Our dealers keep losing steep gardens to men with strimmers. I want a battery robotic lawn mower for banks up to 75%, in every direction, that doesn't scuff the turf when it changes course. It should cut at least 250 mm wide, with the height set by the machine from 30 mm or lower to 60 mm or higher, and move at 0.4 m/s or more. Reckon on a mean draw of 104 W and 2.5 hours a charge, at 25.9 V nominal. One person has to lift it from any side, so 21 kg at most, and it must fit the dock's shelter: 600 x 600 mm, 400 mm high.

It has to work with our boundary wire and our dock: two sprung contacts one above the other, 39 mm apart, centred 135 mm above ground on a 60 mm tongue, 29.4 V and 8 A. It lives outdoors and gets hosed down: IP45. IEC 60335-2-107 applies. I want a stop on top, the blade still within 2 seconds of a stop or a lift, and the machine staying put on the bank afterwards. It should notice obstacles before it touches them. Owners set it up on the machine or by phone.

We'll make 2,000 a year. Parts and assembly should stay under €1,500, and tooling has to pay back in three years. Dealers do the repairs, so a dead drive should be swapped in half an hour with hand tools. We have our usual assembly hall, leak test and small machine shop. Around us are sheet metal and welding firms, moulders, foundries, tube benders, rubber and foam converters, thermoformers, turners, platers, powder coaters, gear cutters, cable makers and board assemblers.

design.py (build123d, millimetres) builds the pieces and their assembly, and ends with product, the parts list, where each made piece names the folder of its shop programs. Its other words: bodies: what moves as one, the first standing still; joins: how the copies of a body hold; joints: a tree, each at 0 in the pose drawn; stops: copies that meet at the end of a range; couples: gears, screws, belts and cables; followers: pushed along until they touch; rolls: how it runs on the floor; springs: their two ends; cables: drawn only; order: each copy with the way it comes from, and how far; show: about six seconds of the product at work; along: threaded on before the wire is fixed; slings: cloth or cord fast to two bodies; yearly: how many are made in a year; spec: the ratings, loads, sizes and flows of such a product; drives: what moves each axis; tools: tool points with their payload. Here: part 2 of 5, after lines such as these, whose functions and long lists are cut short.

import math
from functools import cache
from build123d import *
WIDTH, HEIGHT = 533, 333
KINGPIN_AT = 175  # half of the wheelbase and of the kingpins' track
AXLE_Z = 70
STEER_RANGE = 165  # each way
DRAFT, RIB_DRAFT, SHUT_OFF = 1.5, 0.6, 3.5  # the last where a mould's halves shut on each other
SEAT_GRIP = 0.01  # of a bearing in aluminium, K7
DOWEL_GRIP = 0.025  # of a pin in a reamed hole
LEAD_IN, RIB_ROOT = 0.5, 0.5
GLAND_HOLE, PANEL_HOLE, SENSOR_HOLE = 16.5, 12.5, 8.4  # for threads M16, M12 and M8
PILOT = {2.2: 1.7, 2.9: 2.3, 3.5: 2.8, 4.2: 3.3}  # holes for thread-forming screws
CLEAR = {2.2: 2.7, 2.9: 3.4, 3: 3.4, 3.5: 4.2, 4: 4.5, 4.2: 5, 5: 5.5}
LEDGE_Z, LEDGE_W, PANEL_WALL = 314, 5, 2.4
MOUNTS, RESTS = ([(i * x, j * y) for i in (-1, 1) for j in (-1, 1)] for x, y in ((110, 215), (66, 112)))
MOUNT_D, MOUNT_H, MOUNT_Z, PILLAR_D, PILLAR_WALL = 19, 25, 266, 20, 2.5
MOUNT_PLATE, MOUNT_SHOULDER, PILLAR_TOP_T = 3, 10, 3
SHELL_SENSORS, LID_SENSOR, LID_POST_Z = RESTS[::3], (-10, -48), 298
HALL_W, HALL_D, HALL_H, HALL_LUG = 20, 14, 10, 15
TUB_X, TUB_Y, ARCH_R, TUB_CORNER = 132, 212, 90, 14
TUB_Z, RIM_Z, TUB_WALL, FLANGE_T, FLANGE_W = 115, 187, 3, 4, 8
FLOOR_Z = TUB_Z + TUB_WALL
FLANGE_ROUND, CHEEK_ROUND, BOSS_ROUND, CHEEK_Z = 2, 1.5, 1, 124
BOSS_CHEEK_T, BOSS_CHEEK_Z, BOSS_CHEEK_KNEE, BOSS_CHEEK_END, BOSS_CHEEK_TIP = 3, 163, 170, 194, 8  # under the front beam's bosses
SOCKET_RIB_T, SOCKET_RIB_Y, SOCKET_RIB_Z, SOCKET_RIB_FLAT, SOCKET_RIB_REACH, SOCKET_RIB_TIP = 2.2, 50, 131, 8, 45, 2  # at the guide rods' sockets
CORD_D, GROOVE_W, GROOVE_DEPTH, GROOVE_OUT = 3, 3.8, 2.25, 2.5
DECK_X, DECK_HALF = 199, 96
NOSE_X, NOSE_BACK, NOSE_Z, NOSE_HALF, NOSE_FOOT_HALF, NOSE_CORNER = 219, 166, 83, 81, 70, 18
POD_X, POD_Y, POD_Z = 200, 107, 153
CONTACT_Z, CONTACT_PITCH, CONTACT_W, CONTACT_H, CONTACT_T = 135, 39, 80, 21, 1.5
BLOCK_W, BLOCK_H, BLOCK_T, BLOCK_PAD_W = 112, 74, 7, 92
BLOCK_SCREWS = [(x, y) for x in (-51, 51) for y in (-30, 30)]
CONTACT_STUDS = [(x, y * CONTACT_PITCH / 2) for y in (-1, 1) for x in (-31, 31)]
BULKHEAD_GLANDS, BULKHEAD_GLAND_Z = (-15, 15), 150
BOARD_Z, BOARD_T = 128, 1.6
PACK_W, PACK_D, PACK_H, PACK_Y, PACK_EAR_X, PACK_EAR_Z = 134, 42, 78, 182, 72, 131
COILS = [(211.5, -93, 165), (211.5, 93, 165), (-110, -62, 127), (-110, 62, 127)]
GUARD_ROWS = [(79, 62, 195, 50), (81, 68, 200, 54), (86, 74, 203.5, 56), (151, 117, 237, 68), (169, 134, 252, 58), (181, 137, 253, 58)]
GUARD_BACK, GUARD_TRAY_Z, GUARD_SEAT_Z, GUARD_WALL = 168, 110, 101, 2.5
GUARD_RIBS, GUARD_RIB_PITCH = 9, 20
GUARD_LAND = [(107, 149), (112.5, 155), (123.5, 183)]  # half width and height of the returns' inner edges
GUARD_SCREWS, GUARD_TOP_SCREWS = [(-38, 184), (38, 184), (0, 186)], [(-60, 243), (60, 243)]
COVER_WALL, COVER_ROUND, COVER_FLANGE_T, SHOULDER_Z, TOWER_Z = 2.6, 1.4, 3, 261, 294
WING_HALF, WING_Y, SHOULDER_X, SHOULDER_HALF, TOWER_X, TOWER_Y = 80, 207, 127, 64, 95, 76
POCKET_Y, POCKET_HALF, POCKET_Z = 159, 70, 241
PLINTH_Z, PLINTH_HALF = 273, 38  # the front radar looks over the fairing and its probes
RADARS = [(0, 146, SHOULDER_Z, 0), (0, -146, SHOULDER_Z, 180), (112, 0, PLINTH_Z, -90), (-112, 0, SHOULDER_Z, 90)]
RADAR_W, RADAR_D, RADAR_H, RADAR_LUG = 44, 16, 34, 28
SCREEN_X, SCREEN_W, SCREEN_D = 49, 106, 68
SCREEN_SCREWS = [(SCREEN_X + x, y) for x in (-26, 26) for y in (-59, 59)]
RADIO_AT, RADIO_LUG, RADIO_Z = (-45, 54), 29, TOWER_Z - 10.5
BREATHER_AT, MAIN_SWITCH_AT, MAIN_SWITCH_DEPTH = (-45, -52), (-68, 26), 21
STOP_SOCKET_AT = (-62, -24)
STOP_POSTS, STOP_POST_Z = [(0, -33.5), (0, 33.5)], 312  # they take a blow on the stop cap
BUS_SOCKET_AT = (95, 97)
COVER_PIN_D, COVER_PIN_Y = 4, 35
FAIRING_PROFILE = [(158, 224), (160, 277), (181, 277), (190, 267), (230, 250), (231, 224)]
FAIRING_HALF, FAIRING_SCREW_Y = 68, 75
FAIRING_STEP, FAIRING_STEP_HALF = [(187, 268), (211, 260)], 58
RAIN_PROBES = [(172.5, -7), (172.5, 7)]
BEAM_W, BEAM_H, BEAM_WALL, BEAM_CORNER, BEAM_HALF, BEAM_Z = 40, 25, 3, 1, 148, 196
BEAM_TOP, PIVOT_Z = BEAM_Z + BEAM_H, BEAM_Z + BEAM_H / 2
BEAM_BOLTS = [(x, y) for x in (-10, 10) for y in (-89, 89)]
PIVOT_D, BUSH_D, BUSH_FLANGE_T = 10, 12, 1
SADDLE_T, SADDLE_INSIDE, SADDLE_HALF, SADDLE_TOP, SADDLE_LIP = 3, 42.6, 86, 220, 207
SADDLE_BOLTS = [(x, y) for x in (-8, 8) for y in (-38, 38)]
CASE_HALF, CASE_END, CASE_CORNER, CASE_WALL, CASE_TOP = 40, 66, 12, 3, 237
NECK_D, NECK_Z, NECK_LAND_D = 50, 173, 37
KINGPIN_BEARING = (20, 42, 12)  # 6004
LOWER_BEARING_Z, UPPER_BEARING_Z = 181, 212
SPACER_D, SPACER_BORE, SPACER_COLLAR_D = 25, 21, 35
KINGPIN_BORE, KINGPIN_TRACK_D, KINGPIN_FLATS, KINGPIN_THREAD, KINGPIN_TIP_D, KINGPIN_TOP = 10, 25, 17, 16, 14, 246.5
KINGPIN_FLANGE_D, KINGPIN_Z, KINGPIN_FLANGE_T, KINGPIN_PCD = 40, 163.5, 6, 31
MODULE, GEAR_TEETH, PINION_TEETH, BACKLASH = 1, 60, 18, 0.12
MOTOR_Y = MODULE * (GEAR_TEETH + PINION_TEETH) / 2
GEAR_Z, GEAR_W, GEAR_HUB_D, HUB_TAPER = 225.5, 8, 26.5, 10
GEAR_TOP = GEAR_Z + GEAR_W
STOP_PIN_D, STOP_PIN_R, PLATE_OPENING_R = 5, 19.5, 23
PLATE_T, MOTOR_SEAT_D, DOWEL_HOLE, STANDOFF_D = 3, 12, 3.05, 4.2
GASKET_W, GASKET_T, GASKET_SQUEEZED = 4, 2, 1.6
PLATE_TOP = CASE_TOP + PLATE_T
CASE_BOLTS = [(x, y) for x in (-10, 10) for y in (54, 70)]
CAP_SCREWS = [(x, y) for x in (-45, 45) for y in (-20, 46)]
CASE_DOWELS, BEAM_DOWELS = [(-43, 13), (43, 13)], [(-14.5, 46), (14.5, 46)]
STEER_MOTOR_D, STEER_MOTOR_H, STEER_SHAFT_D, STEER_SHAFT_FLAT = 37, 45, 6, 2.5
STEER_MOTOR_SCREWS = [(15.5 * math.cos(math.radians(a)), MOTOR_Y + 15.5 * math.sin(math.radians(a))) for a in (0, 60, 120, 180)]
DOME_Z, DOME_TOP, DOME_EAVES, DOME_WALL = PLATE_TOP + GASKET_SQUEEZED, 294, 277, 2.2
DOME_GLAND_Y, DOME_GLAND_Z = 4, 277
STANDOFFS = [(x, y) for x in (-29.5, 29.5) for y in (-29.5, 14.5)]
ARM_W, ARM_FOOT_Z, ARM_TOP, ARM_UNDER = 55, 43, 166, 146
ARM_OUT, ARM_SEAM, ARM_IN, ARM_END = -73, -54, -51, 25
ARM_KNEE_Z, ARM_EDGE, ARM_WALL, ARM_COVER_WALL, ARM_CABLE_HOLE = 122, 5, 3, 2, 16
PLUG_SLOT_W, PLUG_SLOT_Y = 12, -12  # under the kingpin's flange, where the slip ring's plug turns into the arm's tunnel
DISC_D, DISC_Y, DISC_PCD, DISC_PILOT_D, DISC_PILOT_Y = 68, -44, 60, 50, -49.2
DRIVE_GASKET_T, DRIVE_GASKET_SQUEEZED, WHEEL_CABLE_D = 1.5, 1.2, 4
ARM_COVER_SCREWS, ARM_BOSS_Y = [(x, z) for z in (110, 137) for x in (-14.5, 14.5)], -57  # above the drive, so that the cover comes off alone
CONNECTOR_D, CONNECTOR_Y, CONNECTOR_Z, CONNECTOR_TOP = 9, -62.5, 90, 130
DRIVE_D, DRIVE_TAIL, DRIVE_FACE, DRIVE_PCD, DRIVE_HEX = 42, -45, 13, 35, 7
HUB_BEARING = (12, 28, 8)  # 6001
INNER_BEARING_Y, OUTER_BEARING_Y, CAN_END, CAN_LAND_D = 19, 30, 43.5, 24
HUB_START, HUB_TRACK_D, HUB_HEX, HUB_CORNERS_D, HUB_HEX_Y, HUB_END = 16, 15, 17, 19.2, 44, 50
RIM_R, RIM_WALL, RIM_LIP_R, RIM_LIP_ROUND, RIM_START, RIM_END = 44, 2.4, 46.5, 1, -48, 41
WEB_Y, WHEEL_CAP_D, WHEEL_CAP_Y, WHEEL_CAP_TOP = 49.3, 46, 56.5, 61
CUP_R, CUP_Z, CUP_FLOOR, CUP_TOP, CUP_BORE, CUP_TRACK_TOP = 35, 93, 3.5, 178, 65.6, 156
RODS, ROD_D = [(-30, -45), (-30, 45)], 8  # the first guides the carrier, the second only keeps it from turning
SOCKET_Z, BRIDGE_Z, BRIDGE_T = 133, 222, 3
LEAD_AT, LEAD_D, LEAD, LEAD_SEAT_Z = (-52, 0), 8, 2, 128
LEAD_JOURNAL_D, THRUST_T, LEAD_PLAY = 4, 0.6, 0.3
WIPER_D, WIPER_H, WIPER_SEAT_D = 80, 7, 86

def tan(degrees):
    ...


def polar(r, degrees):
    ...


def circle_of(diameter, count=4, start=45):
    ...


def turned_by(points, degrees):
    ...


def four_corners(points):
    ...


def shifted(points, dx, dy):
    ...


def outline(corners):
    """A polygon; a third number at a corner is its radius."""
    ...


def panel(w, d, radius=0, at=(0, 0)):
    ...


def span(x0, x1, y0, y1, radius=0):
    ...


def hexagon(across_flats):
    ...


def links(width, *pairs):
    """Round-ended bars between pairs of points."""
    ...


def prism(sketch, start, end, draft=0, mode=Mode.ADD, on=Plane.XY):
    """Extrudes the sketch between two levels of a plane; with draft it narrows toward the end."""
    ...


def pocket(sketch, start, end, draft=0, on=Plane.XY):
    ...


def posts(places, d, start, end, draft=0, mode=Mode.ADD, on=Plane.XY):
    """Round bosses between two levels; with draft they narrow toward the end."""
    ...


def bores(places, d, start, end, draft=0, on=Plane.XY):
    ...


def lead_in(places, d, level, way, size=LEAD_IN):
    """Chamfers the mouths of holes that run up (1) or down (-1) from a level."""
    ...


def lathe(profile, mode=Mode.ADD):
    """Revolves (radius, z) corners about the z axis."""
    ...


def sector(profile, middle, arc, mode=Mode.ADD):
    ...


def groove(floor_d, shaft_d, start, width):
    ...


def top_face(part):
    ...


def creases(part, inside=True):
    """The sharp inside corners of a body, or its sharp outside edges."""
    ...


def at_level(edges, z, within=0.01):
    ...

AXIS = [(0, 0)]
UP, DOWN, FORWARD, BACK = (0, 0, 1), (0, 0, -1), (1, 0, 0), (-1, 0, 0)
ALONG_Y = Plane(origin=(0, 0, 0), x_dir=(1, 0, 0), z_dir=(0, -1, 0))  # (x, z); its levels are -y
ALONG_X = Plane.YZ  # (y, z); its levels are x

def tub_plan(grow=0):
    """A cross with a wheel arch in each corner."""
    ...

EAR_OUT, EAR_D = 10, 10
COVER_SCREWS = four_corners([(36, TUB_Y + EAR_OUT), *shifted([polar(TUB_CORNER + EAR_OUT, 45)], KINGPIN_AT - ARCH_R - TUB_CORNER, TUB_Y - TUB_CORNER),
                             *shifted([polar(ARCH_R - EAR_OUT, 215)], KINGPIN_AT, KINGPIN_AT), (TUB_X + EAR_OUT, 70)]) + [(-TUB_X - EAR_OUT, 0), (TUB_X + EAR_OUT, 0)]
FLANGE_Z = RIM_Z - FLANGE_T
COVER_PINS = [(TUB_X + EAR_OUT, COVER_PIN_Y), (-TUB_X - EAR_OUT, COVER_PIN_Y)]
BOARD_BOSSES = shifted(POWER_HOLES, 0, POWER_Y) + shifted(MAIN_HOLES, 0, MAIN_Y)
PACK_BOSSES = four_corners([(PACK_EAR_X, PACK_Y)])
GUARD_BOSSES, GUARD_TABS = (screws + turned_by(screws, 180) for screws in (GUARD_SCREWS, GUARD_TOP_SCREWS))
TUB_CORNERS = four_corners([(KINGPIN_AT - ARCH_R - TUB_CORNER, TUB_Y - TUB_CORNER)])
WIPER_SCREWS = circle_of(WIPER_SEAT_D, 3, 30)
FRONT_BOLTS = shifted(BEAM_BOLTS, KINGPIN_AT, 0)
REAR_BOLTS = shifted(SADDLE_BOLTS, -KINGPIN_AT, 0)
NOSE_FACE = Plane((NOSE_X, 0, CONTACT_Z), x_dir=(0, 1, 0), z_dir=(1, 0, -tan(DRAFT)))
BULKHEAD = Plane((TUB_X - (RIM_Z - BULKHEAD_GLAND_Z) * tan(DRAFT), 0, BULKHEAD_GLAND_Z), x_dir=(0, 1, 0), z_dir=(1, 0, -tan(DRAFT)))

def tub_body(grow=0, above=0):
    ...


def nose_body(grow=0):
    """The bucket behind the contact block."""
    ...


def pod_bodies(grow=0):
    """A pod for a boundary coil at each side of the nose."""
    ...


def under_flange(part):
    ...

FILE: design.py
@cache
def tub_moulding():
    with BuildPart() as tub:
        add(tub_body())
        prism(tub_plan(FLANGE_W), FLANGE_Z, RIM_Z, DRAFT)
        # A deck at each end carries a beam, on cheeks
        prism(panel(2 * DECK_X, 2 * DECK_HALF, 8), FLANGE_Z, RIM_Z, DRAFT)
        prism(links(PILLAR_D + 6, *zip(TUB_CORNERS, MOUNTS)), FLANGE_Z, RIM_Z, DRAFT)
        add(nose_body())
        fillet(under_flange(tub.part), FLANGE_ROUND)
        with BuildPart() as cheeks:
            for y in (-66, 66):
                prism(span(TUB_X - 4, NOSE_BACK + 3, y - 2, y + 2), FLANGE_Z, CHEEK_Z, RIB_DRAFT)
            for y in (-70, -38, 38, 70):
                prism(span(-DECK_X + 3, -TUB_X + 4, y - 2, y + 2), FLANGE_Z, CHEEK_Z, RIB_DRAFT)
            pocket(outline([(-DECK_X - 1, FLANGE_Z - 12), (-TUB_X, CHEEK_Z - 1), (-DECK_X - 1, CHEEK_Z - 1)]), -DECK_HALF, DECK_HALF, on=ALONG_Y)
            # A cheek under each pair of the front beam's bosses takes the wheel's torque to the tub's wall
            for x, y in FRONT_BOLTS[:2]:
                prism(links(BOSS_CHEEK_T, ((TUB_X - 3, y), (BOSS_CHEEK_END - BOSS_CHEEK_T / 2, y))), FLANGE_Z, BOSS_CHEEK_Z, RIB_DRAFT)
            pocket(outline([(BOSS_CHEEK_KNEE, BOSS_CHEEK_Z), (BOSS_CHEEK_END, FLANGE_Z - BOSS_CHEEK_TIP), (BOSS_CHEEK_END, BOSS_CHEEK_Z)]), -DECK_HALF, DECK_HALF, on=ALONG_Y)
        fillet(under_flange(tub.part), CHEEK_ROUND)
        # A pillar on two gussets carries each shell mount; its screw is reached from below
        for corner, mount in zip(TUB_CORNERS, MOUNTS):
            across = (Vector(mount) - Vector(corner)).normalized().cross(Vector(UP))
            beside = lambda p, way: (p[0] + way * across.X, p[1] + way * across.Y)
            with BuildPart() as gussets:
                prism(links(2.6, *[(beside(corner, s * 7), beside(mount, s * PILLAR_D / 2)) for s in (-1, 1)]), FLANGE_Z, FLANGE_Z - 38, RIB_DRAFT)
                posts([corner], 96, FLANGE_Z, FLANGE_Z - 36, 45, Mode.INTERSECT)
        posts(MOUNTS, PILLAR_D, RIM_Z, MOUNT_Z, 1)
        posts(GUARD_BOSSES, 9, TUB_Z, GUARD_SEAT_Z, DRAFT)
        fillet(under_flange(tub.part) + at_level(creases(tub.part), RIM_Z), BOSS_ROUND)
        bores(MOUNTS, PILLAR_D - 2 * PILLAR_WALL, FLANGE_Z, MOUNT_Z - PILLAR_TOP_T, 1)
        bores(MOUNTS, 6.8, MOUNT_Z - PILLAR_TOP_T, MOUNT_Z)
        add(pod_bodies())
        # Tabs hold the side guards' tops, and two pins locate the cover
        prism(links(14, *[((x, math.copysign(TUB_Y + 5, y)), (x, y)) for x, y in GUARD_TABS]), FLANGE_Z, RIM_Z, DRAFT)
        bores(GUARD_TABS, CLEAR[4.2], RIM_Z, FLANGE_Z, DRAFT)
        posts(COVER_PINS, COVER_PIN_D, RIM_Z, RIM_Z + 4, 1)
        posts(COVER_PINS, COVER_PIN_D - 0.14, RIM_Z + 4, RIM_Z + 6, 25)
        posts(COVER_SCREWS, EAR_D, FLANGE_Z, RIM_Z, DRAFT)
        posts(COVER_SCREWS, EAR_D - 1, FLANGE_Z, RIM_Z - 16, 1)
        posts(FRONT_BOLTS, 12, RIM_Z - 1, BEAM_Z, DRAFT)
        posts(REAR_BOLTS, 12, FLANGE_Z, RIM_Z - 13, DRAFT)
        add([tub_body(-TUB_WALL, 1), nose_body(-TUB_WALL), pod_bodies(-TUB_WALL)], mode=Mode.SUBTRACT)
        with BuildPart(mode=Mode.SUBTRACT) as cord_groove:
            prism(tub_plan(GROOVE_OUT + GROOVE_W / 2), RIM_Z - GROOVE_DEPTH, RIM_Z)
            pocket(tub_plan(GROOVE_OUT - GROOVE_W / 2), RIM_Z - GROOVE_DEPTH, RIM_Z)
            fillet(at_level(cord_groove.edges(), RIM_Z - GROOVE_DEPTH), RIB_ROOT)
        # Seats of the wiper seal and the lead screw, sockets of the guide rods, and bosses
        posts(AXIS, WIPER_SEAT_D, FLOOR_Z, FLOOR_Z + WIPER_H, DRAFT)
        posts(RODS, 14.5, FLOOR_Z, SOCKET_Z, DRAFT)
        posts([LEAD_AT], 10.5, FLOOR_Z, LEAD_SEAT_Z, DRAFT)
        posts(BOARD_BOSSES, 7, FLOOR_Z, BOARD_Z, DRAFT)
        posts(PACK_BOSSES, 9, FLOOR_Z, PACK_EAR_Z, DRAFT)
        # A rib at each socket spreads a push on the comb into the floor; it stays below the carrier's stop
        with BuildPart() as socket_ribs:
            rod_x = RODS[0][0]
            prism(links(SOCKET_RIB_T, *[((rod_x - SOCKET_RIB_REACH, y), (rod_x + SOCKET_RIB_REACH, y)) for y in (-SOCKET_RIB_Y, SOCKET_RIB_Y)]), FLOOR_Z, SOCKET_Z, RIB_DRAFT)
            end = SOCKET_RIB_REACH + SOCKET_RIB_T
            half = [(end, FLOOR_Z), (end, FLOOR_Z + SOCKET_RIB_TIP), (SOCKET_RIB_FLAT, SOCKET_RIB_Z)]
            prism(outline(shifted(half + [(-x, z) for x, z in reversed(half)], rod_x, 0)), -TUB_Y, TUB_Y, mode=Mode.INTERSECT, on=ALONG_Y)
        fillet(at_level(creases(tub.part), FLOOR_Z), BOSS_ROUND)
        posts(WIPER_SCREWS, 7, FLOOR_Z, FLOOR_Z + WIPER_H, DRAFT)
        bores(WIPER_SCREWS, PILOT[2.9], FLOOR_Z, FLOOR_Z + WIPER_H)
        bores(AXIS, WIPER_D, FLOOR_Z, FLOOR_Z + WIPER_H)
        bores(AXIS, 2 * CUP_R + 2.2, TUB_Z, FLOOR_Z)
        bores(RODS, ROD_D - 0.06, FLOOR_Z, SOCKET_Z)
        bores(RODS, CLEAR[4], TUB_Z, FLOOR_Z)
        bores([LEAD_AT], LEAD_JOURNAL_D + 0.8, FLOOR_Z, LEAD_SEAT_Z)
        bores(BOARD_BOSSES, PILOT[2.9], FLOOR_Z, BOARD_Z)
        bores(PACK_BOSSES, PILOT[4.2], FLOOR_Z, PACK_EAR_Z)
        for x, y, z in COILS:
            posts([(x, y)], 7, z - 9.5, z, DRAFT)
            bores([(x, y)], PILOT[2.9], z - 9, z)
        bores(COVER_SCREWS, PILOT[4.2], RIM_Z - 14, RIM_Z)
        bores(GUARD_BOSSES, PILOT[4.2], GUARD_SEAT_Z, TUB_Z)
        bores(FRONT_BOLTS, 6, BEAM_Z - 10.5, BEAM_Z)
        bores(REAR_BOLTS, 6, RIM_Z - 10.5, RIM_Z)
        # Drains of the nose and its pods
        bores([(195, -30), (195, 30)], 6, NOSE_Z, NOSE_Z + TUB_WALL)
        bores([(x, y * 0.9) for x, y, z in COILS[:2]], 3, POD_Z, POD_Z + TUB_WALL)
    return tub.part


def make_tub():
    with BuildPart() as tub:
        add(tub_moulding())
        bores([(y, 0) for y in BULKHEAD_GLANDS], GLAND_HOLE, -5, NOSE_X - TUB_X + 4, on=BULKHEAD)
        bores(BLOCK_SCREWS + CONTACT_STUDS, CLEAR[4], -5, 1, on=NOSE_FACE)
    return tub.part


def make_seal_cord():
    with BuildPart() as cord:
        path = (Pos(0, 0, RIM_Z - GROOVE_DEPTH + CORD_D / 2) * tub_plan(GROOVE_OUT)).faces()[0].outer_wire()
        with BuildSketch(Plane(path @ 0, z_dir=path % 0)):
            Circle(CORD_D / 2)
        sweep(path=path)
    return cord.part


COVER_FLANGE_TOP = RIM_Z + COVER_FLANGE_T
BUS_SOCKETS = four_corners([BUS_SOCKET_AT])
RADAR_SCREWS = [(*p, z) for x, y, z, a in RADARS for p in shifted(turned_by([(-RADAR_LUG, 0), (RADAR_LUG, 0)], a), x, y)]
HALL_SENSORS = [(x, y, top - COVER_WALL - 0.4 - HALL_H, a) for (x, y), top, a in (*[(p, SHOULDER_Z, 90) for p in SHELL_SENSORS], (LID_SENSOR, TOWER_Z, 0))]
HALL_SCREWS = [(*p, z) for x, y, z, a in HALL_SENSORS for p in shifted(turned_by([(-HALL_LUG, 0), (HALL_LUG, 0)], a), x, y)]
RADIO_SCREWS = shifted([(-RADIO_LUG, 0), (RADIO_LUG, 0)], *RADIO_AT)


@cache
def cover_body(grow=0):
    """Wings over the batteries with a hand pocket each, shoulders for the radars, and the tower under the lid."""
    low, top, plinth, p = RIM_Z + min(grow, 0), SHOULDER_Z + grow, PLINTH_Z + grow, PLINTH_HALF + grow
    hollow, edge = COVER_ROUND - grow, COVER_ROUND + COVER_WALL + grow  # each corner keeps the wall's thickness
    with BuildPart() as body:
        x, y, w, s = SHOULDER_X + grow, WING_Y + grow, WING_HALF + grow, SHOULDER_HALF + grow
        quarter = [(x, s, 12 + grow), (w, s, 31 - grow), (w, y, 12 + grow)]
        half = quarter + [(-a, b, r) for a, b, r in quarter[::-1]]
        prism(outline(half + [(-a, -b, r) for a, b, r in half]), low, plinth + 1, DRAFT)
        pocket(span(-WIDTH, 0, -WIDTH, WIDTH), top, HEIGHT)
        pocket(outline([(-WIDTH, top), (-p, top, hollow + 1), (1 - p, plinth, edge + 1), (p - 1, plinth, edge + 1), (p, top, hollow + 1), (WIDTH, top), (WIDTH, HEIGHT), (-WIDTH, HEIGHT)]), 0, WIDTH, on=ALONG_X)
        with BuildPart() as tower:
            prism(panel(2 * (TOWER_X + grow), 2 * (TOWER_Y + grow), 34 + grow), SHOULDER_Z - 6, TOWER_Z + grow, DRAFT)
            fillet(top_face(tower).edges(), edge)
        fillet(creases(body.part), hollow)
        for side in (-1, 1):
            with BuildPart(mode=Mode.SUBTRACT) as dish:
                prism(panel(2 * (POCKET_HALF - 0.6 * grow), 2 * (60 - 0.6 * grow), 26 - 0.6 * grow, (0, side * (POCKET_Y + 60))), top, POCKET_Z + grow, 28)
                fillet(dish.faces().sort_by(Axis.Z)[0].edges(), hollow + 1)
        fillet(creases(body.part, False).filter_by_position(Axis.Z, RIM_Z + 1, HEIGHT), edge)
    return body.part


def make_cover():
    under_tower = TOWER_Z - COVER_WALL
    with BuildPart() as cover:
        add(cover_body())
        prism(tub_plan(FLANGE_W), RIM_Z, COVER_FLANGE_TOP)
        posts(STOP_POSTS, 10, TOWER_Z, STOP_POST_Z, DRAFT)
        fillet(creases(cover.part), COVER_ROUND)
        posts(COVER_SCREWS + COVER_PINS, EAR_D, RIM_Z, COVER_FLANGE_TOP)
        add(cover_body(-COVER_WALL), mode=Mode.SUBTRACT)
        bores(STOP_POSTS, 5.4, under_tower, STOP_POST_Z - COVER_WALL, DRAFT)
        for x, y, z in RADAR_SCREWS:
            posts([(x, y)], 7, z - COVER_WALL, z - 10, DRAFT)
            bores([(x, y)], PILOT[2.9], z - 8, z)
        for x, y, z, a in RADARS:
            bores([(x, y)], SENSOR_HOLE, z - COVER_WALL, z)
        for x, y, z in HALL_SCREWS:
            posts([(x, y)], 7, z + HALL_H + 1, z + 2.5, DRAFT)
            bores([(x, y)], PILOT[2.9], z + 2.5, z + HALL_H + 0.4)
        posts(SCREEN_SCREWS + RADIO_SCREWS, 7, under_tower, RADIO_Z, DRAFT)
        bores(SCREEN_SCREWS, PILOT[2.9], TOWER_Z - 8, TOWER_Z)
        bores(RADIO_SCREWS, PILOT[2.9], RADIO_Z, under_tower)
        pocket(panel(SCREEN_D + 1, SCREEN_W + 1, 2, (SCREEN_X, 0)), under_tower, TOWER_Z)
        bores([STOP_SOCKET_AT], SENSOR_HOLE, under_tower, TOWER_Z)
        bores(BUS_SOCKETS, GLAND_HOLE, RIM_Z, COVER_FLANGE_TOP)
        bores([BREATHER_AT], GLAND_HOLE, under_tower, TOWER_Z)
        bores([MAIN_SWITCH_AT], PANEL_HOLE, under_tower, TOWER_Z)
        # A hole and a slot for the tub's pins
        bores(COVER_PINS[:1], COVER_PIN_D + 0.3, RIM_Z, COVER_FLANGE_TOP)
        pocket(links(COVER_PIN_D + 0.3, [shifted(COVER_PINS[1:], dx, 0)[0] for dx in (-0.8, 0.8)]), RIM_Z, COVER_FLANGE_TOP)
        bores(COVER_SCREWS, CLEAR[4.2], RIM_Z, COVER_FLANGE_TOP)
    return cover.part


@cache
def guard_body(wall=0):
    rows = [(GUARD_ROWS[0][0] + wall, *GUARD_ROWS[1][1:]), *GUARD_ROWS[2:-1], (GUARD_ROWS[-1][0] + 1, *GUARD_ROWS[-1][1:])] if wall else GUARD_ROWS
    with BuildPart() as body:
        sections = []
        for z, half, reach, back_half in rows:
            back = GUARD_BACK + 2 - (z - GUARD_ROWS[0][0]) * tan(2) + wall
            x, y, xb, r = half + 4 - 2.2 * wall, reach - 1.15 * wall, back_half - 1.3 * wall, 8 - wall
            sections.append(Pos(0, 0, z) * outline([(-xb, back, r), (xb, back, r), (x, y, r), (-x, y, r)]))
        loft(sections, ruled=True)
    return body.part


def guard_back_cut():
    """Above its tray the guard is only a face with short returns, which clear the legs."""
    top = GUARD_ROWS[-1][0] + 5
    return outline([(GUARD_BACK - 10, GUARD_TRAY_Z), (208, GUARD_TRAY_Z), (226, 150), (238, top), (GUARD_BACK - 10, top)])


def make_side_guard():
    (z0, half0, y0, _), (z1, half1, y1, _) = GUARD_ROWS[2:4]
    slope = Vector(0, y1 - y0, z1 - z0)
    face = Plane((0, y0, z0), x_dir=BACK, z_dir=(0, slope.Z, -slope.Y))
    with BuildPart() as guard:
        add(guard_body())
        with BuildPart() as ribs:
            for k in range(GUARD_RIBS):
                x = (k - (GUARD_RIBS - 1) / 2) * GUARD_RIB_PITCH
                start = max(1, slope.length * (abs(x) + 10 - half0) / (half1 - half0))
                prism(span(x - 1.8, x + 1.8, start, slope.length), -0.5, 2.1, 18, on=face)
            # Their upper ends run out upright, so that they leave the mould
            prism(outline([(y0 - 10, z0 - 5), (y1 - 0.2, z0 - 5), (y1 - 0.4, z1), (y0 - 10, z1)]), -half1, half1, mode=Mode.INTERSECT, on=ALONG_X)
        add(guard_body(GUARD_WALL), mode=Mode.SUBTRACT)
        pocket(guard_back_cut(), -150, 150, on=ALONG_X)
        # The returns end in a land, not in a feather edge
        with BuildPart(mode=Mode.SUBTRACT):
            prism(Pos(GUARD_WALL + 1, 0) * guard_back_cut(), -150, 150, on=ALONG_X)
            prism(outline([*GUARD_LAND, *[(-x, z) for x, z in GUARD_LAND[::-1]]]), 0, -WIDTH, mode=Mode.INTERSECT, on=ALONG_Y)
        # Bosses under the tub's tabs, each ribbed to the face
        with BuildPart() as bosses:
            posts(GUARD_TOP_SCREWS, 9.4, GUARD_ROWS[3][0], FLANGE_Z, 1)
            prism(links(2, *[((x, y), (x, y + 12)) for x, y in GUARD_TOP_SCREWS]), GUARD_ROWS[3][0], GUARD_ROWS[-1][0] - 1, RIB_DRAFT)
            prism(outline([*[(reach - 1.5, z) for z, _, reach, _ in GUARD_ROWS[3:]], (GUARD_ROWS[-1][2] - 1.5, RIM_Z), (y1 - 1.5, RIM_Z)]), -half1, half1, mode=Mode.INTERSECT, on=ALONG_X)
        bores(GUARD_TOP_SCREWS, PILOT[4.2] + 0.1, FLANGE_Z, FLANGE_Z - 19, RIB_DRAFT)
        # Screw wells and drains
        posts(GUARD_SCREWS, 15.4, GUARD_ROWS[0][0] + 1, GUARD_SEAT_Z, DRAFT)
        bores(GUARD_SCREWS, 10.6, GUARD_ROWS[0][0], GUARD_SEAT_Z - GUARD_WALL, DRAFT)
        bores(GUARD_SCREWS, CLEAR[4.2], GUARD_SEAT_Z - GUARD_WALL, GUARD_SEAT_Z)
        bores([(-19, 182), (19, 182)], 8, GUARD_ROWS[0][0], GUARD_ROWS[0][0] + GUARD_WALL)
    return guard.part


@cache
def fairing_body(grow=0):
    with BuildPart() as body:
        with BuildSketch() as side:
            add(outline([(x, z if z > BEAM_TOP + 10 else BEAM_TOP - 10, *([7] if z > BEAM_TOP + 10 else [])) for x, z in FAIRING_PROFILE]))
            if grow:
                offset(amount=grow)
        prism(side.sketch, -FAIRING_HALF - 1, FAIRING_HALF + 1, on=ALONG_Y)
        half = FAIRING_HALF + grow
        prism(outline([(-half, BEAM_TOP + grow), (half, BEAM_TOP + grow), (half - 2, 290), (-half + 2, 290)]), 140, 250, mode=Mode.INTERSECT, on=ALONG_X)
        fillet([e for f in (body.faces().sort_by(Axis.Y)[k] for k in (0, -1)) for e in f.edges().sort_by(Axis.Z)[1:]], 5 + grow)
        # A raised panel on the slope ends in a step
        (x0, z0), (x1, z1) = FAIRING_STEP
        with BuildPart():
            prism(span(x0 - 14, x1 + 1 + grow, -FAIRING_STEP_HALF - grow, FAIRING_STEP_HALF + grow, 13 + grow), z1 - 8, z0 + 1, 8)
            prism(outline([(x0, z0 + grow), (x1 + 3, z1 - 1 + grow), (x1 + 3, z1 - 8), (x0, z1 - 8)]), -FAIRING_HALF, FAIRING_HALF, mode=Mode.INTERSECT, on=ALONG_Y)
    return body.part


FAIRING_SCREWS = [(KINGPIN_AT, -FAIRING_SCREW_Y), (KINGPIN_AT, FAIRING_SCREW_Y)]
FAIRING_TOP = FAIRING_PROFILE[1][1]


def make_fairing():
    with BuildPart() as fairing:
        add(fairing_body())
        prism(links(14, FAIRING_SCREWS), BEAM_TOP, BEAM_TOP + PANEL_WALL)
        add(fairing_body(-PANEL_WALL), mode=Mode.SUBTRACT)
        bores(FAIRING_SCREWS, CLEAR[4.2], BEAM_TOP, BEAM_TOP + PANEL_WALL)
        bores(RAIN_PROBES, CLEAR[4], FAIRING_TOP - 4, FAIRING_TOP)
    return fairing.part


def make_contact_block():
    """Lies on the nose's face; z points forward."""
    wall = 2.5
    with BuildPart() as block:
        prism(panel(BLOCK_W, BLOCK_H, 4), 0, wall + 0.5)
        prism(panel(BLOCK_PAD_W, BLOCK_H - 2, 4), wall, BLOCK_T, 8)
        prism(panel(BLOCK_W - 2, BLOCK_H - 28, 3), wall, BLOCK_T - 1.5, 8)
        pocket(panel(BLOCK_PAD_W - 2 * wall, BLOCK_H - 2 - 2 * wall, 2), 0, BLOCK_T - wall, 8)
        pocket(panel(BLOCK_W - 2 - 2 * wall, BLOCK_H - 28 - 2 * wall, 2), 0, BLOCK_T - 1.5 - wall, 8)
        posts(CONTACT_STUDS, 10, BLOCK_T - wall, 0, 2)
        bores(CONTACT_STUDS + BLOCK_SCREWS, CLEAR[4], 0, BLOCK_T)
        bores(CONTACT_STUDS, 6.5, BLOCK_T - 1.2, BLOCK_T)
    return block.part


def make_charging_plate():
    with BuildPart() as plate:
        prism(panel(CONTACT_W, CONTACT_H, 4), 0, CONTACT_T)
    return plate.part


BEAM_MODULE_HOLES, BEAM_DOWEL_HOLES = (shifted(holes, 0, -KINGPIN_AT) + shifted(turned_by(holes, 180), 0, KINGPIN_AT) for holes in (CASE_BOLTS, BEAM_DOWELS))
ACCESS_D = 10


@cache
def beam_tube():
    """Along y, with holes for the steering units' dowels and screws, whose heads lie inside."""
    with BuildPart() as beam:
        prism(panel(BEAM_W, BEAM_H, BEAM_CORNER, (0, PIVOT_Z)), -BEAM_HALF, BEAM_HALF, on=ALONG_Y)
        pocket(panel(BEAM_W - 2 * BEAM_WALL, BEAM_H - 2 * BEAM_WALL, at=(0, PIVOT_Z)), -BEAM_HALF, BEAM_HALF, on=ALONG_Y)
        bores(BEAM_MODULE_HOLES, CLEAR[5], PIVOT_Z, BEAM_TOP)
        bores(BEAM_DOWEL_HOLES, DOWEL_HOLE, PIVOT_Z, BEAM_TOP)
        bores(BEAM_MODULE_HOLES, ACCESS_D, BEAM_Z, PIVOT_Z)
    return beam.part


def make_front_beam():
    with BuildPart() as beam:
        add(beam_tube())
        bores(BEAM_BOLTS, CLEAR[5], BEAM_Z, PIVOT_Z)
        bores(BEAM_BOLTS, ACCESS_D, PIVOT_Z, BEAM_TOP)
        bores(shifted(FAIRING_SCREWS, -KINGPIN_AT, 0), PILOT[4.2], PIVOT_Z, BEAM_TOP)
    return beam.part


def make_levelling_beam():
    with BuildPart() as beam:
        add(beam_tube())
        bores([(0, PIVOT_Z)], BUSH_D, -BEAM_W, BEAM_W, on=ALONG_X)
    return beam.part


def saddle_cheek():
    return [(-SADDLE_HALF, SADDLE_LIP, 3), (-15, SADDLE_TOP, 10), (15, SADDLE_TOP, 10), (SADDLE_HALF, SADDLE_LIP, 3)]


def make_saddle():
    """A folded channel; the levelling beam stops on the ends of its floor."""
    half, top = SADDLE_INSIDE / 2, SADDLE_TOP + 1
    with BuildPart() as saddle:
        prism(outline([(-half - SADDLE_T, top), (-half - SADDLE_T, RIM_Z, 2 * SADDLE_T), (half + SADDLE_T, RIM_Z, 2 * SADDLE_T), (half + SADDLE_T, top),
                       (half, top), (half, RIM_Z + SADDLE_T, SADDLE_T), (-half, RIM_Z + SADDLE_T, SADDLE_T), (-half, top)]), -SADDLE_HALF, SADDLE_HALF, on=ALONG_Y)
        prism(outline([*saddle_cheek(), (SADDLE_HALF, RIM_Z - 1), (-SADDLE_HALF, RIM_Z - 1)]), -BEAM_W, BEAM_W, mode=Mode.INTERSECT, on=ALONG_X)
        bores(SADDLE_BOLTS, CLEAR[5], RIM_Z, RIM_Z + SADDLE_T)
        bores([(0, PIVOT_Z)], PIVOT_D, -BEAM_W, BEAM_W, on=ALONG_X)
    return saddle.part


# ---------------------------------------------------------------- steering unit


def case_plan(grow=0):
    return span(-CASE_HALF - grow, CASE_HALF + grow, -CASE_HALF - grow, CASE_END + grow, CASE_CORNER + grow)


def ears():
    return links(11, CAP_SCREWS[0::2], CAP_SCREWS[1::2], CASE_DOWELS)


def eared_plan():
    """The outline that motor plate and dome share."""
    with BuildSketch() as plan:
        add(case_plan())
        add(ears())
    return plan.sketch


def neck_bore():
    r, land, width = (KINGPIN_BEARING[1] - SEAT_GRIP) / 2, NECK_LAND_D / 2, KINGPIN_BEARING[2]
    top = UPPER_BEARING_Z + width
    return [(r + 0.6, NECK_Z), (r, NECK_Z + 0.6), (r, LOWER_BEARING_Z + width), (land, LOWER_BEARING_Z + width), (land - 0.7, UPPER_BEARING_Z), (r, UPPER_BEARING_Z), (r, top - 0.6), (r + 0.6, top)]


@cache
def steering_casting():
    """The housing's form before any bore."""
    with BuildPart() as case:
        prism(case_plan(), BEAM_TOP, CASE_TOP, DRAFT)
        for ear in [*[((x, y), (x * 0.8, y)) for x, y in CAP_SCREWS + CASE_DOWELS], *[((x, y), (x, y - 9)) for x, y in CASE_BOLTS if y > CASE_END]]:
            prism(links(10, ear), BEAM_TOP, CASE_TOP, DRAFT)
        posts(AXIS, NECK_D + 1, BEAM_TOP, NECK_Z, 1)
        with BuildPart() as gussets:
            for turn in (0, 180, 270):
                prism(Rot(0, 0, turn) * span(NECK_D / 2 - 3, CASE_HALF - 1, -2.2, 2.2), BEAM_TOP, BEAM_TOP - 24, 1.2)
            lathe([(0, BEAM_TOP), (CASE_HALF - 2, BEAM_TOP), (NECK_D / 2 - 1, BEAM_TOP - 23), (0, BEAM_TOP - 23)], Mode.INTERSECT)
        pocket(case_plan(-CASE_WALL), CASE_TOP, BEAM_TOP + CASE_WALL, 2.8)
        posts([p for p in CASE_BOLTS if p[1] < CASE_END], 10, BEAM_TOP, CASE_TOP, 2)
        prism(links(8.4, *zip(BEAM_DOWELS, CASE_BOLTS[::2])), BEAM_TOP, CASE_TOP - 6, 2.5)
    return case.part


def make_steering_housing():
    with BuildPart() as case:
        add(steering_casting())
        lathe([(0, NECK_Z), *neck_bore(), (0, neck_bore()[-1][1])], Mode.SUBTRACT)
        bores(CASE_BOLTS, 5, BEAM_TOP, BEAM_TOP + 12.5)
        bores(CAP_SCREWS, 4, BEAM_TOP, CASE_TOP)
        bores(CASE_DOWELS + BEAM_DOWELS, 3 - DOWEL_GRIP, BEAM_TOP, CASE_TOP)
    return case.part


def plate_opening():
    """The gear's stop pin runs in it, and meets the tab at each end."""
    pin_x, pin_y = polar(STOP_PIN_R, STEER_RANGE - 90)
    tab = pin_x - STOP_PIN_D / 2
    with BuildSketch() as opening:
        Circle(PLATE_OPENING_R)
        add(span(-tab, tab, pin_y - 3, PLATE_OPENING_R + 2), mode=Mode.SUBTRACT)
    return opening.sketch


def make_motor_plate():
    with BuildPart() as plate:
        prism(eared_plan(), CASE_TOP, PLATE_TOP)
        pocket(plate_opening(), CASE_TOP, PLATE_TOP)
        bores([(0, MOTOR_Y)], MOTOR_SEAT_D, CASE_TOP, PLATE_TOP)
        lead_in([(0, MOTOR_Y)], MOTOR_SEAT_D, PLATE_TOP, -1)
        bores(CAP_SCREWS, CLEAR[4], CASE_TOP, PLATE_TOP)
        bores(CASE_DOWELS, DOWEL_HOLE, CASE_TOP, PLATE_TOP)
        bores(STANDOFFS, STANDOFF_D, CASE_TOP, PLATE_TOP)
        bores(STEER_MOTOR_SCREWS, CLEAR[3], CASE_TOP, PLATE_TOP)
        bores(STEER_MOTOR_SCREWS, SUNK_HEAD[3], CASE_TOP, CASE_TOP + 1.7, 45)
    return plate.part


def make_dome_gasket():
    with BuildPart() as gasket:
        prism(case_plan(), 0, GASKET_T)
        pocket(case_plan(-GASKET_W), 0, GASKET_T)
    return gasket.part


DOME_DRAFT = 1
DOME_SIDES = [Plane((side * (CASE_HALF - (DOME_GLAND_Z - DOME_Z) * tan(DOME_DRAFT)), DOME_GLAND_Y, DOME_GLAND_Z), x_dir=(0, 1, 0), z_dir=(side, 0, tan(DOME_DRAFT))) for side in (-1, 1)]


@cache
def dome_body(grow=0):
    with BuildPart() as body:
        prism(case_plan(grow), DOME_Z, DOME_TOP + grow, DOME_DRAFT)
        # It slopes outboard, to clear the hood when the beam rocks
        pocket(outline([(-CASE_HALF - 5, DOME_EAVES + grow), (-10, DOME_TOP + grow), (-CASE_HALF - 5, DOME_TOP + 1)]), -50, 50, on=ALONG_X)
        fillet(creases(body.part, False).filter_by_position(Axis.Z, DOME_Z + 1, HEIGHT), 1.5 * DOME_WALL + grow)
    return body.part

@cache
def dome_moulding():
    with BuildPart() as dome:
        add(dome_body())
        prism(ears(), DOME_Z, DOME_Z + 3)
        fillet(creases(dome.part), DOME_WALL / 2)
        posts(CAP_SCREWS, 9, DOME_Z, PLATE_TOP)  # they limit the gasket's squeeze
        add(dome_body(-DOME_WALL), mode=Mode.SUBTRACT)
        bores(CAP_SCREWS, CLEAR[4], PLATE_TOP, DOME_Z + 3)
    return dome.part


def make_steering_dome():
    with BuildPart() as dome:
        add(dome_moulding())
        # The inboard hole takes the gland, the other the breather
        for side in DOME_SIDES:
            bores(AXIS, GLAND_HOLE, -4, 1, on=side)
    return dome.part


@cache
def gear_plan(teeth):
    """Involute teeth of 20 degrees; the first points along +x."""
    pitch = MODULE * teeth / 2
    base, tip, root = pitch * math.cos(math.radians(20)), pitch + MODULE, pitch - 1.25 * MODULE
    involute = lambda r: math.degrees(math.tan(math.acos(base / r)) - math.acos(base / r))
    half = lambda r: 90 / teeth - math.degrees(BACKLASH / 4 / pitch) + involute(pitch) - involute(max(r, base))
    foot = root + 0.15
    start = max(base, foot)
    radii = (start, (start + tip) / 2, tip)
    with BuildSketch() as plan:
        with BuildLine():
            for k in range(teeth):
                a = 360 * k / teeth
                for side in (-1, 1):
                    ThreePointArc(*[polar(r, a + side * half(r)) for r in radii])
                    if start > foot:
                        Line(polar(foot, a + side * half(foot)), polar(start, a + side * half(start)))
                CenterArc((0, 0), tip, a - half(tip), 2 * half(tip))
                ThreePointArc(polar(foot, a + half(foot)), polar(root, a + 180 / teeth), polar(foot, a + 360 / teeth - half(foot)))
        make_face()
    return plan.sketch


def flatted(d, *flats):
    """A circle with flats at these x."""
    with BuildSketch() as plan:
        Circle(d / 2)
        for x in flats:
            add(span(*sorted((x, math.copysign(d, x))), -d, d), mode=Mode.SUBTRACT)
    return plan.sketch


GEAR_HUB_Z = UPPER_BEARING_Z + KINGPIN_BEARING[2]
GEAR_HOLES, GEAR_HOLE_D = [polar(20.5, a) for a in range(-45, 270, 45)], 10
PINION_Z, PINION_TOP, PINION_LEAD_IN, PUNCH_LAND = GEAR_Z - 0.5, GEAR_TOP + 0.5, 0.3, 0.15


def gear_teeth():
    return Rot(0, 0, 90 + 180 / GEAR_TEETH) * gear_plan(GEAR_TEETH)


def gear_bore(grow=0):
    return flatted(KINGPIN_BEARING[0] + 0.08 + 2 * grow, *[side * (KINGPIN_FLATS / 2 + 0.04 + grow) for side in (-1, 1)])


def pinion_teeth():
    return Rot(0, 0, -90) * gear_plan(PINION_TEETH)


def pinion_bore(grow=0):
    return flatted(STEER_SHAFT_D + 0.05 + 2 * grow, STEER_SHAFT_FLAT + 0.025 + grow)


def make_steering_gear():
    with BuildPart() as gear:
        prism(gear_teeth(), GEAR_Z, GEAR_TOP)
        posts(AXIS, GEAR_HUB_D, GEAR_Z, GEAR_HUB_Z, HUB_TAPER)
        pocket(gear_bore(), GEAR_HUB_Z, GEAR_TOP)
        pocket(gear_bore(LEAD_IN + PUNCH_LAND), GEAR_HUB_Z, GEAR_HUB_Z + LEAD_IN, 45)
        bores(GEAR_HOLES, GEAR_HOLE_D, GEAR_Z, GEAR_TOP)
        bores([(0, -STOP_PIN_R)], STOP_PIN_D - DOWEL_GRIP, GEAR_Z, GEAR_TOP)
    return gear.part


def make_steering_pinion():
    with BuildPart() as pinion:
        prism(pinion_teeth(), PINION_Z, PINION_TOP)
        pocket(pinion_bore(), PINION_Z, PINION_TOP)
        pocket(pinion_bore(PINION_LEAD_IN + PUNCH_LAND), PINION_TOP, PINION_TOP - PINION_LEAD_IN, 45)
    return pinion.part


KINGPIN_SCREWS = circle_of(KINGPIN_PCD)
FLATS_Z, THREAD_Z, TIP_Z = GEAR_HUB_Z - 0.5, GEAR_TOP - 1, GEAR_TOP + 8.5
RELIEF_D, RELIEF_W = 14.4, 2  # DIN 76
KINGPIN_PROFILE = [(KINGPIN_FLANGE_D / 2 - 0.02 - LEAD_IN, KINGPIN_Z), (KINGPIN_FLANGE_D / 2 - 0.02, KINGPIN_Z + LEAD_IN), (KINGPIN_FLANGE_D / 2 - 0.02, KINGPIN_Z + KINGPIN_FLANGE_T), (KINGPIN_TRACK_D / 2, KINGPIN_Z + KINGPIN_FLANGE_T),
                   (KINGPIN_TRACK_D / 2, LOWER_BEARING_Z - 1), (KINGPIN_TRACK_D / 2 - 0.5, LOWER_BEARING_Z), (KINGPIN_BEARING[0] / 2, LOWER_BEARING_Z),
                   (KINGPIN_BEARING[0] / 2, THREAD_Z - 0.6), (KINGPIN_BEARING[0] / 2 - 0.6, THREAD_Z), (KINGPIN_THREAD / 2, THREAD_Z),
                   (KINGPIN_THREAD / 2, TIP_Z - 0.6), (KINGPIN_THREAD / 2 - 0.6, TIP_Z), (KINGPIN_TIP_D / 2, TIP_Z), (KINGPIN_TIP_D / 2, KINGPIN_TOP - 0.4), (KINGPIN_TIP_D / 2 - 0.4, KINGPIN_TOP)]


def make_kingpin():
    with BuildPart() as kingpin:
        lathe([(KINGPIN_BORE / 2, KINGPIN_Z), *KINGPIN_PROFILE, (KINGPIN_BORE / 2, KINGPIN_TOP)])
        groove(RELIEF_D, KINGPIN_THREAD, THREAD_Z, RELIEF_W)
        for end, way in ((KINGPIN_Z, 1), (KINGPIN_TOP, -1)):
            lead_in(AXIS, KINGPIN_BORE, end, way)
        for side in (-1, 1):
            pocket(panel(6, 20, at=(side * (KINGPIN_FLATS / 2 + 3), 0)), FLATS_Z, THREAD_Z)
        bores(KINGPIN_SCREWS, 4, KINGPIN_Z, KINGPIN_Z + KINGPIN_FLANGE_T)
    return kingpin.part


SPACER_Z = LOWER_BEARING_Z + KINGPIN_BEARING[2]
COLLAR_Z, COLLAR_TOP = UPPER_BEARING_Z - 5, UPPER_BEARING_Z - 2
SPACER_PROFILE = [(SPACER_D / 2, SPACER_Z), (SPACER_D / 2, COLLAR_Z), (SPACER_COLLAR_D / 2 - LEAD_IN, COLLAR_Z), (SPACER_COLLAR_D / 2, COLLAR_Z + LEAD_IN),
                  (SPACER_COLLAR_D / 2, COLLAR_TOP), (SPACER_D / 2, COLLAR_TOP), (SPACER_D / 2, UPPER_BEARING_Z)]


def make_kingpin_spacer():
    """Between the inner rings, so that the nut doesn't load the balls; its collar centres it until the kingpin is in."""
    with BuildPart() as spacer:
        lathe([(SPACER_BORE / 2, SPACER_Z), *SPACER_PROFILE, (SPACER_BORE / 2, UPPER_BEARING_Z)])
    return spacer.part


# ---------------------------------------------------------------- leg and wheel


def arm_plan(grow=0):
    """The arm seen along the axle."""
    half, foot = ARM_W / 2 + grow, ARM_FOOT_Z - grow
    return outline([(-half, foot, 26 + grow), (half, foot, 26 + grow), (half, ARM_TOP + grow, ARM_EDGE + 1 + grow), (-half, ARM_TOP + grow, ARM_EDGE + 1 + grow)])


@cache
def arm_skin(grow=0, start=ARM_SEAM):
    """The outboard form of the arm, which bends in toward the top."""
    with BuildPart() as body:
        prism(arm_plan(grow), -start, -ARM_OUT + 2, DRAFT, on=ALONG_Y)
        with BuildSketch() as side:
            with BuildLine():
                out, bend = ARM_OUT - grow, 80 + grow
                knee = Line((out, 0), (out, ARM_KNEE_Z))
                arc = JernArc(knee @ 1, (0, 1), bend, -45)
                Polyline(arc @ 1, (0, (arc @ 1).Y), (0, 0), (out, 0))
            make_face()
        prism(side.sketch, -ARM_W, ARM_W, mode=Mode.INTERSECT, on=ALONG_X)
    return body.part


@cache
def arm_cover_body(grow=0):
    with BuildPart() as body:
        add(arm_skin(grow, ARM_SEAM + (1 if grow else 0)))
        faces = [f for f in body.faces() if f.normal_at().Y < -0.5]
        shared = set(faces[0].edges()) & set(faces[1].edges())
        fillet([e for f in faces for e in f.edges() if e not in shared], ARM_EDGE + grow - 0.5)
    return body.part


def make_arm_cover():
    with BuildPart() as cover:
        add(arm_cover_body())
        add(arm_cover_body(-ARM_COVER_WALL), mode=Mode.SUBTRACT)
        # Bosses, and a rib that keeps the connector in its cradle
        with BuildPart():
            posts(ARM_COVER_SCREWS, 6.2, -ARM_OUT, -ARM_BOSS_Y, RIB_DRAFT, on=ALONG_Y)
            prism(span(-0.65, 0.65, CONNECTOR_Z + 4, CONNECTOR_TOP - 4), -ARM_OUT, CONNECTOR_D / 2 + 0.1 - CONNECTOR_Y, RIB_DRAFT, on=ALONG_Y)
            add(arm_skin(-ARM_COVER_WALL / 2), mode=Mode.INTERSECT)
        bores(ARM_COVER_SCREWS, PILOT[2.9], -ARM_BOSS_Y, 12.4 - ARM_BOSS_Y, RIB_DRAFT, on=ALONG_Y)
    return cover.part


DISC_SCREWS = shifted(circle_of(DISC_PCD), 0, AXLE_Z)
KINGPIN_SEAT_Z, DISC_TAP_DEPTH, COVER_SEAT_Y = KINGPIN_Z - 4, 7.2, ARM_IN - 2.6


@cache
def arm_tunnel():
    """The cable's way from the arm's channel to the kingpin."""
    with BuildPart() as body:
        prism(span(-ARM_W / 2 + 6, ARM_W / 2 - 6, ARM_UNDER + ARM_WALL, ARM_TOP - 6, 3), -ARM_SEAM, -ARM_END + ARM_WALL + 1, 1.2, on=ALONG_Y)
    return body.part


@cache
def arm_casting():
    """The arm before it is machined."""
    with BuildPart() as arm:
        prism(arm_plan(), -ARM_IN, -ARM_SEAM, on=ALONG_Y)
        # Channel walls, under the cover
        with BuildPart() as channel:
            add(arm_skin(-ARM_COVER_WALL - 1.2))
            prism(span(-ARM_W, ARM_W, 0, ARM_TOP), -ARM_SEAM, -ARM_OUT - 5.5, mode=Mode.INTERSECT, on=ALONG_Y)
            pocket(arm_plan(-5), -ARM_OUT - 5, -ARM_SEAM, 2.6, on=ALONG_Y)
        prism(span(-ARM_W / 2, ARM_W / 2, ARM_UNDER, ARM_TOP, ARM_EDGE + 1), -ARM_IN, -ARM_END, 1, on=ALONG_Y)
        posts([(0, AXLE_Z)], DISC_D, -ARM_SEAM, -DISC_Y, 1.5, on=ALONG_Y)
        bores([(0, AXLE_Z)], DISC_PILOT_D + 0.4, -DISC_Y, -DISC_PILOT_Y, 2, on=ALONG_Y)
        bores([(0, AXLE_Z)], CONNECTOR_D + 4, -DISC_PILOT_Y, -ARM_SEAM, 4, on=ALONG_Y)
        # Sunk seats of the cover's screws, and the connector's cradle
        posts(ARM_COVER_SCREWS, 9.6, -ARM_SEAM, -ARM_BOSS_Y, 3, on=ALONG_Y)
        bores(ARM_COVER_SCREWS, 6.6, -ARM_IN, -COVER_SEAT_Y, 6, on=ALONG_Y)
        r, brim = CONNECTOR_D / 2, 1.5 - CONNECTOR_Y
        with BuildPart() as cradle:
            prism(span(-r - 3, r + 3, CONNECTOR_Z - 3.2, CONNECTOR_TOP + 3.2, 2), -ARM_SEAM, brim, 2, on=ALONG_Y)
            pocket(span(-r - 0.3, r + 0.3, CONNECTOR_Z - 0.5, CONNECTOR_TOP + 0.5, 0.8), brim, -ARM_SEAM, 3, on=ALONG_Y)
            pocket(span(-2.8, 2.8, CONNECTOR_Z - 5, CONNECTOR_TOP + 5), brim, -CONNECTOR_Y - r, 5, on=ALONG_Y)
            for z in (CONNECTOR_Z + 8, CONNECTOR_TOP - 8):
                prism(panel(2 * r + 2, 2.6, at=(0, z)), -ARM_SEAM, -CONNECTOR_Y - r, 4, on=ALONG_Y)
        add(arm_tunnel(), mode=Mode.SUBTRACT)
    return arm.part


def make_leg_arm():
    with BuildPart() as arm:
        add(arm_casting())
        bores(AXIS, KINGPIN_FLANGE_D, KINGPIN_Z, ARM_TOP)
        lead_in(AXIS, KINGPIN_FLANGE_D, ARM_TOP, -1)
        bores(AXIS, ARM_CABLE_HOLE, ARM_UNDER + 8, KINGPIN_Z)
        pocket(links(PLUG_SLOT_W, ((0, 0), (0, PLUG_SLOT_Y))), ARM_UNDER + 8, KINGPIN_Z)
        bores(KINGPIN_SCREWS, CLEAR[4], KINGPIN_SEAT_Z, KINGPIN_Z)
        bores(KINGPIN_SCREWS, 8, ARM_UNDER, KINGPIN_SEAT_Z)
        bores(DISC_SCREWS, 4, -DISC_Y, -DISC_Y + DISC_TAP_DEPTH, on=ALONG_Y)
        bores(ARM_COVER_SCREWS, CLEAR[2.9], -COVER_SEAT_Y, -ARM_BOSS_Y, on=ALONG_Y)
    return arm.part


def can_bore():
    r, land, width = (HUB_BEARING[1] - SEAT_GRIP) / 2, CAN_LAND_D / 2, HUB_BEARING[2]
    return [(r + 0.5, DRIVE_FACE), (r, DRIVE_FACE + 0.5), (r, INNER_BEARING_Y + width), (land, INNER_BEARING_Y + width), (land, OUTER_BEARING_Y), (r, OUTER_BEARING_Y), (r, CAN_END - 0.5), (r + 0.5, CAN_END)]


CAN_START, CAN_FLANGE_Y, GATE_FLAT = DISC_PILOT_Y + DRIVE_GASKET_SQUEEZED, DISC_Y + 4, 33
DRIVE_GASKET_D = DISC_PILOT_D - 0.4


def make_drive_gasket():
    """It shuts the can's mouth and grips the motor's lead, over whose plug it stretches."""
    with BuildPart() as gasket:
        posts(AXIS, DRIVE_GASKET_D, 0, DRIVE_GASKET_T)
        bores(AXIS, WHEEL_CABLE_D - 0.2, 0, DRIVE_GASKET_T)
    return gasket.part


@cache
def drive_casting():
    """The can round the gearmotor, before its bores; z runs along the axle."""
    r = DRIVE_D / 2
    with BuildPart() as can:
        lathe([(r + 1.9, CAN_START), (DISC_PILOT_D / 2 - 0.1, CAN_START), (DISC_PILOT_D / 2, DISC_Y), (DISC_D / 2 - 0.3, DISC_Y), (DISC_D / 2 - 0.5, CAN_FLANGE_Y), (r + 4.6, CAN_FLANGE_Y, 0.8),
               (r + 3.4, DRIVE_FACE + 3.5, 2), (18, DRIVE_FACE + 3.5, 1), (17.2, CAN_END), (0, CAN_END), (0, DRIVE_FACE), (r + 0.6, DRIVE_FACE)])
        posts(circle_of(DRIVE_PCD), 9.5, DRIVE_FACE + 1, CAN_END, 1.2)
        pocket(span(-10, 10, GATE_FLAT, DISC_D), DISC_Y, CAN_FLANGE_Y)  # a flat for the gate
    return can.part


def make_drive_housing():
    with BuildPart() as can:
        add(drive_casting())
        lathe([(0, DRIVE_FACE), *can_bore(), (0, CAN_END)], Mode.SUBTRACT)
        bores(circle_of(DRIVE_PCD), CLEAR[4], DRIVE_FACE, CAN_END)
        bores(circle_of(DISC_PCD), CLEAR[4], DISC_Y, CAN_FLANGE_Y)
    return can.part


HUB_SHOULDER = OUTER_BEARING_Y + HUB_BEARING[2]
HUB_PROFILE = [(HUB_BEARING[0] / 2 - 0.5, HUB_START), (HUB_BEARING[0] / 2, HUB_START + 0.5), (HUB_BEARING[0] / 2, HUB_SHOULDER), (HUB_TRACK_D / 2 - 0.3, HUB_SHOULDER),
               (HUB_TRACK_D / 2, HUB_SHOULDER + 0.6), (HUB_TRACK_D / 2, HUB_HEX_Y)]
HEX_END = [(HUB_HEX / 2 - 0.7, HUB_END), (HUB_CORNERS_D / 2, HUB_END - 1)]  # a chamfer and turned corners clear the radii in the rim's socket
CLIP_Y, CLIP_W, CLIP_GROOVE_D = INNER_BEARING_Y - 1.1, 1.1, 11.5  # for DIN 471 12
SOCKET_DEPTH, SOCKET_LEAD_IN, HUB_TAP_DEPTH = 10, 0.9, 14


def make_wheel_hub():
    with BuildPart() as hub:
        lathe([(0, HUB_START), *HUB_PROFILE, (HUB_CORNERS_D / 2, HUB_HEX_Y), *HEX_END[::-1], (0, HUB_END)])
        prism(hexagon(HUB_HEX), HUB_START, HUB_END, mode=Mode.INTERSECT)
        groove(CLIP_GROOVE_D, HUB_BEARING[0], CLIP_Y, CLIP_W)
        pocket(hexagon(DRIVE_HEX + 0.1), HUB_START, HUB_START + SOCKET_DEPTH)
        bores(AXIS, DRIVE_HEX + 0.1, HUB_START, HUB_START + SOCKET_DEPTH + 2)
        lead_in(AXIS, DRIVE_HEX + 0.1, HUB_START, 1, SOCKET_LEAD_IN)
        bores(AXIS, 5, HUB_END - HUB_TAP_DEPTH, HUB_END)
    return hub.part


WEB_TOP = WEB_Y + 3.5
CATCHES, CATCH_ARC, CATCH_Y, BARB = (60, 180, 300), 16, WEB_TOP + 1.5, 0.4
rim_radius = lambda y: RIM_R + (RIM_END - y) * tan(RIB_DRAFT)


def catch_window():
    r = WHEEL_CAP_D / 2
    return [(r - 3, WEB_Y - 1), (r + 0.4, WEB_Y - 1), (r + 0.3, CATCH_Y), (r - 2.8, CATCH_Y)]


def make_rim():
    cap_r, lip_y = WHEEL_CAP_D / 2, RIM_START + 2
    with BuildPart() as rim:
        with BuildSketch(Plane.XZ):
            with BuildLine():
                Polyline((RIM_R - RIM_WALL, RIM_END - 1), (rim_radius(RIM_START) - RIM_WALL, RIM_START), (RIM_LIP_R, RIM_START), (RIM_LIP_R, lip_y), (rim_radius(lip_y), lip_y), (RIM_R, RIM_END), (RIM_R - 0.1, RIM_END + 2))
                RadiusArc((RIM_R - 0.1, RIM_END + 2), (cap_r + 0.8, WHEEL_CAP_Y), -70)
                Polyline((cap_r + 0.8, WHEEL_CAP_Y), (cap_r, WHEEL_CAP_Y - 0.8), (cap_r, WEB_TOP), (0, WEB_TOP), (0, WEB_Y), (cap_r + 2.4, WEB_Y), (cap_r + 2.6, WHEEL_CAP_Y - 3.6))
                RadiusArc((cap_r + 2.6, WHEEL_CAP_Y - 3.6), (RIM_R - RIM_WALL - 0.1, RIM_END + 0.6), 68)
                Line((RIM_R - RIM_WALL - 0.1, RIM_END + 0.6), (RIM_R - RIM_WALL, RIM_END - 1))
            make_face()
        revolve(axis=Axis.Z)
        posts(AXIS, 25, WEB_Y, HUB_HEX_Y + 0.5, 1)
        # The tyre's bead and the cap's foot leave less room for a radius than the inside does
        fillet(at_level(creases(rim.part), lip_y), RIM_LIP_ROUND)
        fillet(at_level(creases(rim.part), WEB_TOP), RIB_ROOT)
        fillet(creases(rim.part), RIM_WALL / 2)
        # Catches for the cap, each over a window in the web
        for turn in CATCHES:
            sector([(cap_r - BARB, CATCH_Y - 0.5), (cap_r + 0.2, CATCH_Y - 0.5), (cap_r + 0.2, CATCH_Y + 1.3), (cap_r - BARB, CATCH_Y + 0.4)], turn, CATCH_ARC - 2)
            sector(catch_window(), turn, CATCH_ARC, Mode.SUBTRACT)
        # Socket for the hub's hexagon
        with BuildPart(mode=Mode.SUBTRACT) as socket:
            prism(hexagon(HUB_HEX + 0.25), HUB_HEX_Y + 0.5, HUB_END, RIB_DRAFT)
            fillet(socket.edges().group_by(Axis.Z)[1], RIM_WALL / 2)
            fillet(top_face(socket).edges(), RIB_ROOT)
        bores(AXIS, CLEAR[5], HUB_END, WEB_TOP)
    return rim.part


def make_wheel_cap():
    r, wall = WHEEL_CAP_D / 2 - BARB - 0.05, 1.6
    with BuildPart() as cap:
        with BuildSketch(Plane.XZ):
            with BuildLine():
                Polyline((r - wall, WHEEL_CAP_Y - 1.2), (r - wall, WEB_TOP), (r, WEB_TOP), (r + BARB, WEB_TOP + 0.9), (r + BARB, CATCH_Y - 0.02), (r, CATCH_Y - 0.02),
                         (r, WHEEL_CAP_Y - 0.8), (r - 0.5, WHEEL_CAP_Y + 0.2))
                TangentArc((0, WHEEL_CAP_TOP), (r - 0.5, WHEEL_CAP_Y + 0.2), tangent=(1, 0))
                Line((0, WHEEL_CAP_TOP), (0, WHEEL_CAP_TOP - wall))
                TangentArc((0, WHEEL_CAP_TOP - wall), (r - wall, WHEEL_CAP_Y - 1.2), tangent=(1, 0))
            make_face()
        revolve(axis=Axis.Z)
    return cap.part


BEAD_W, BEAD_R = 5, 47
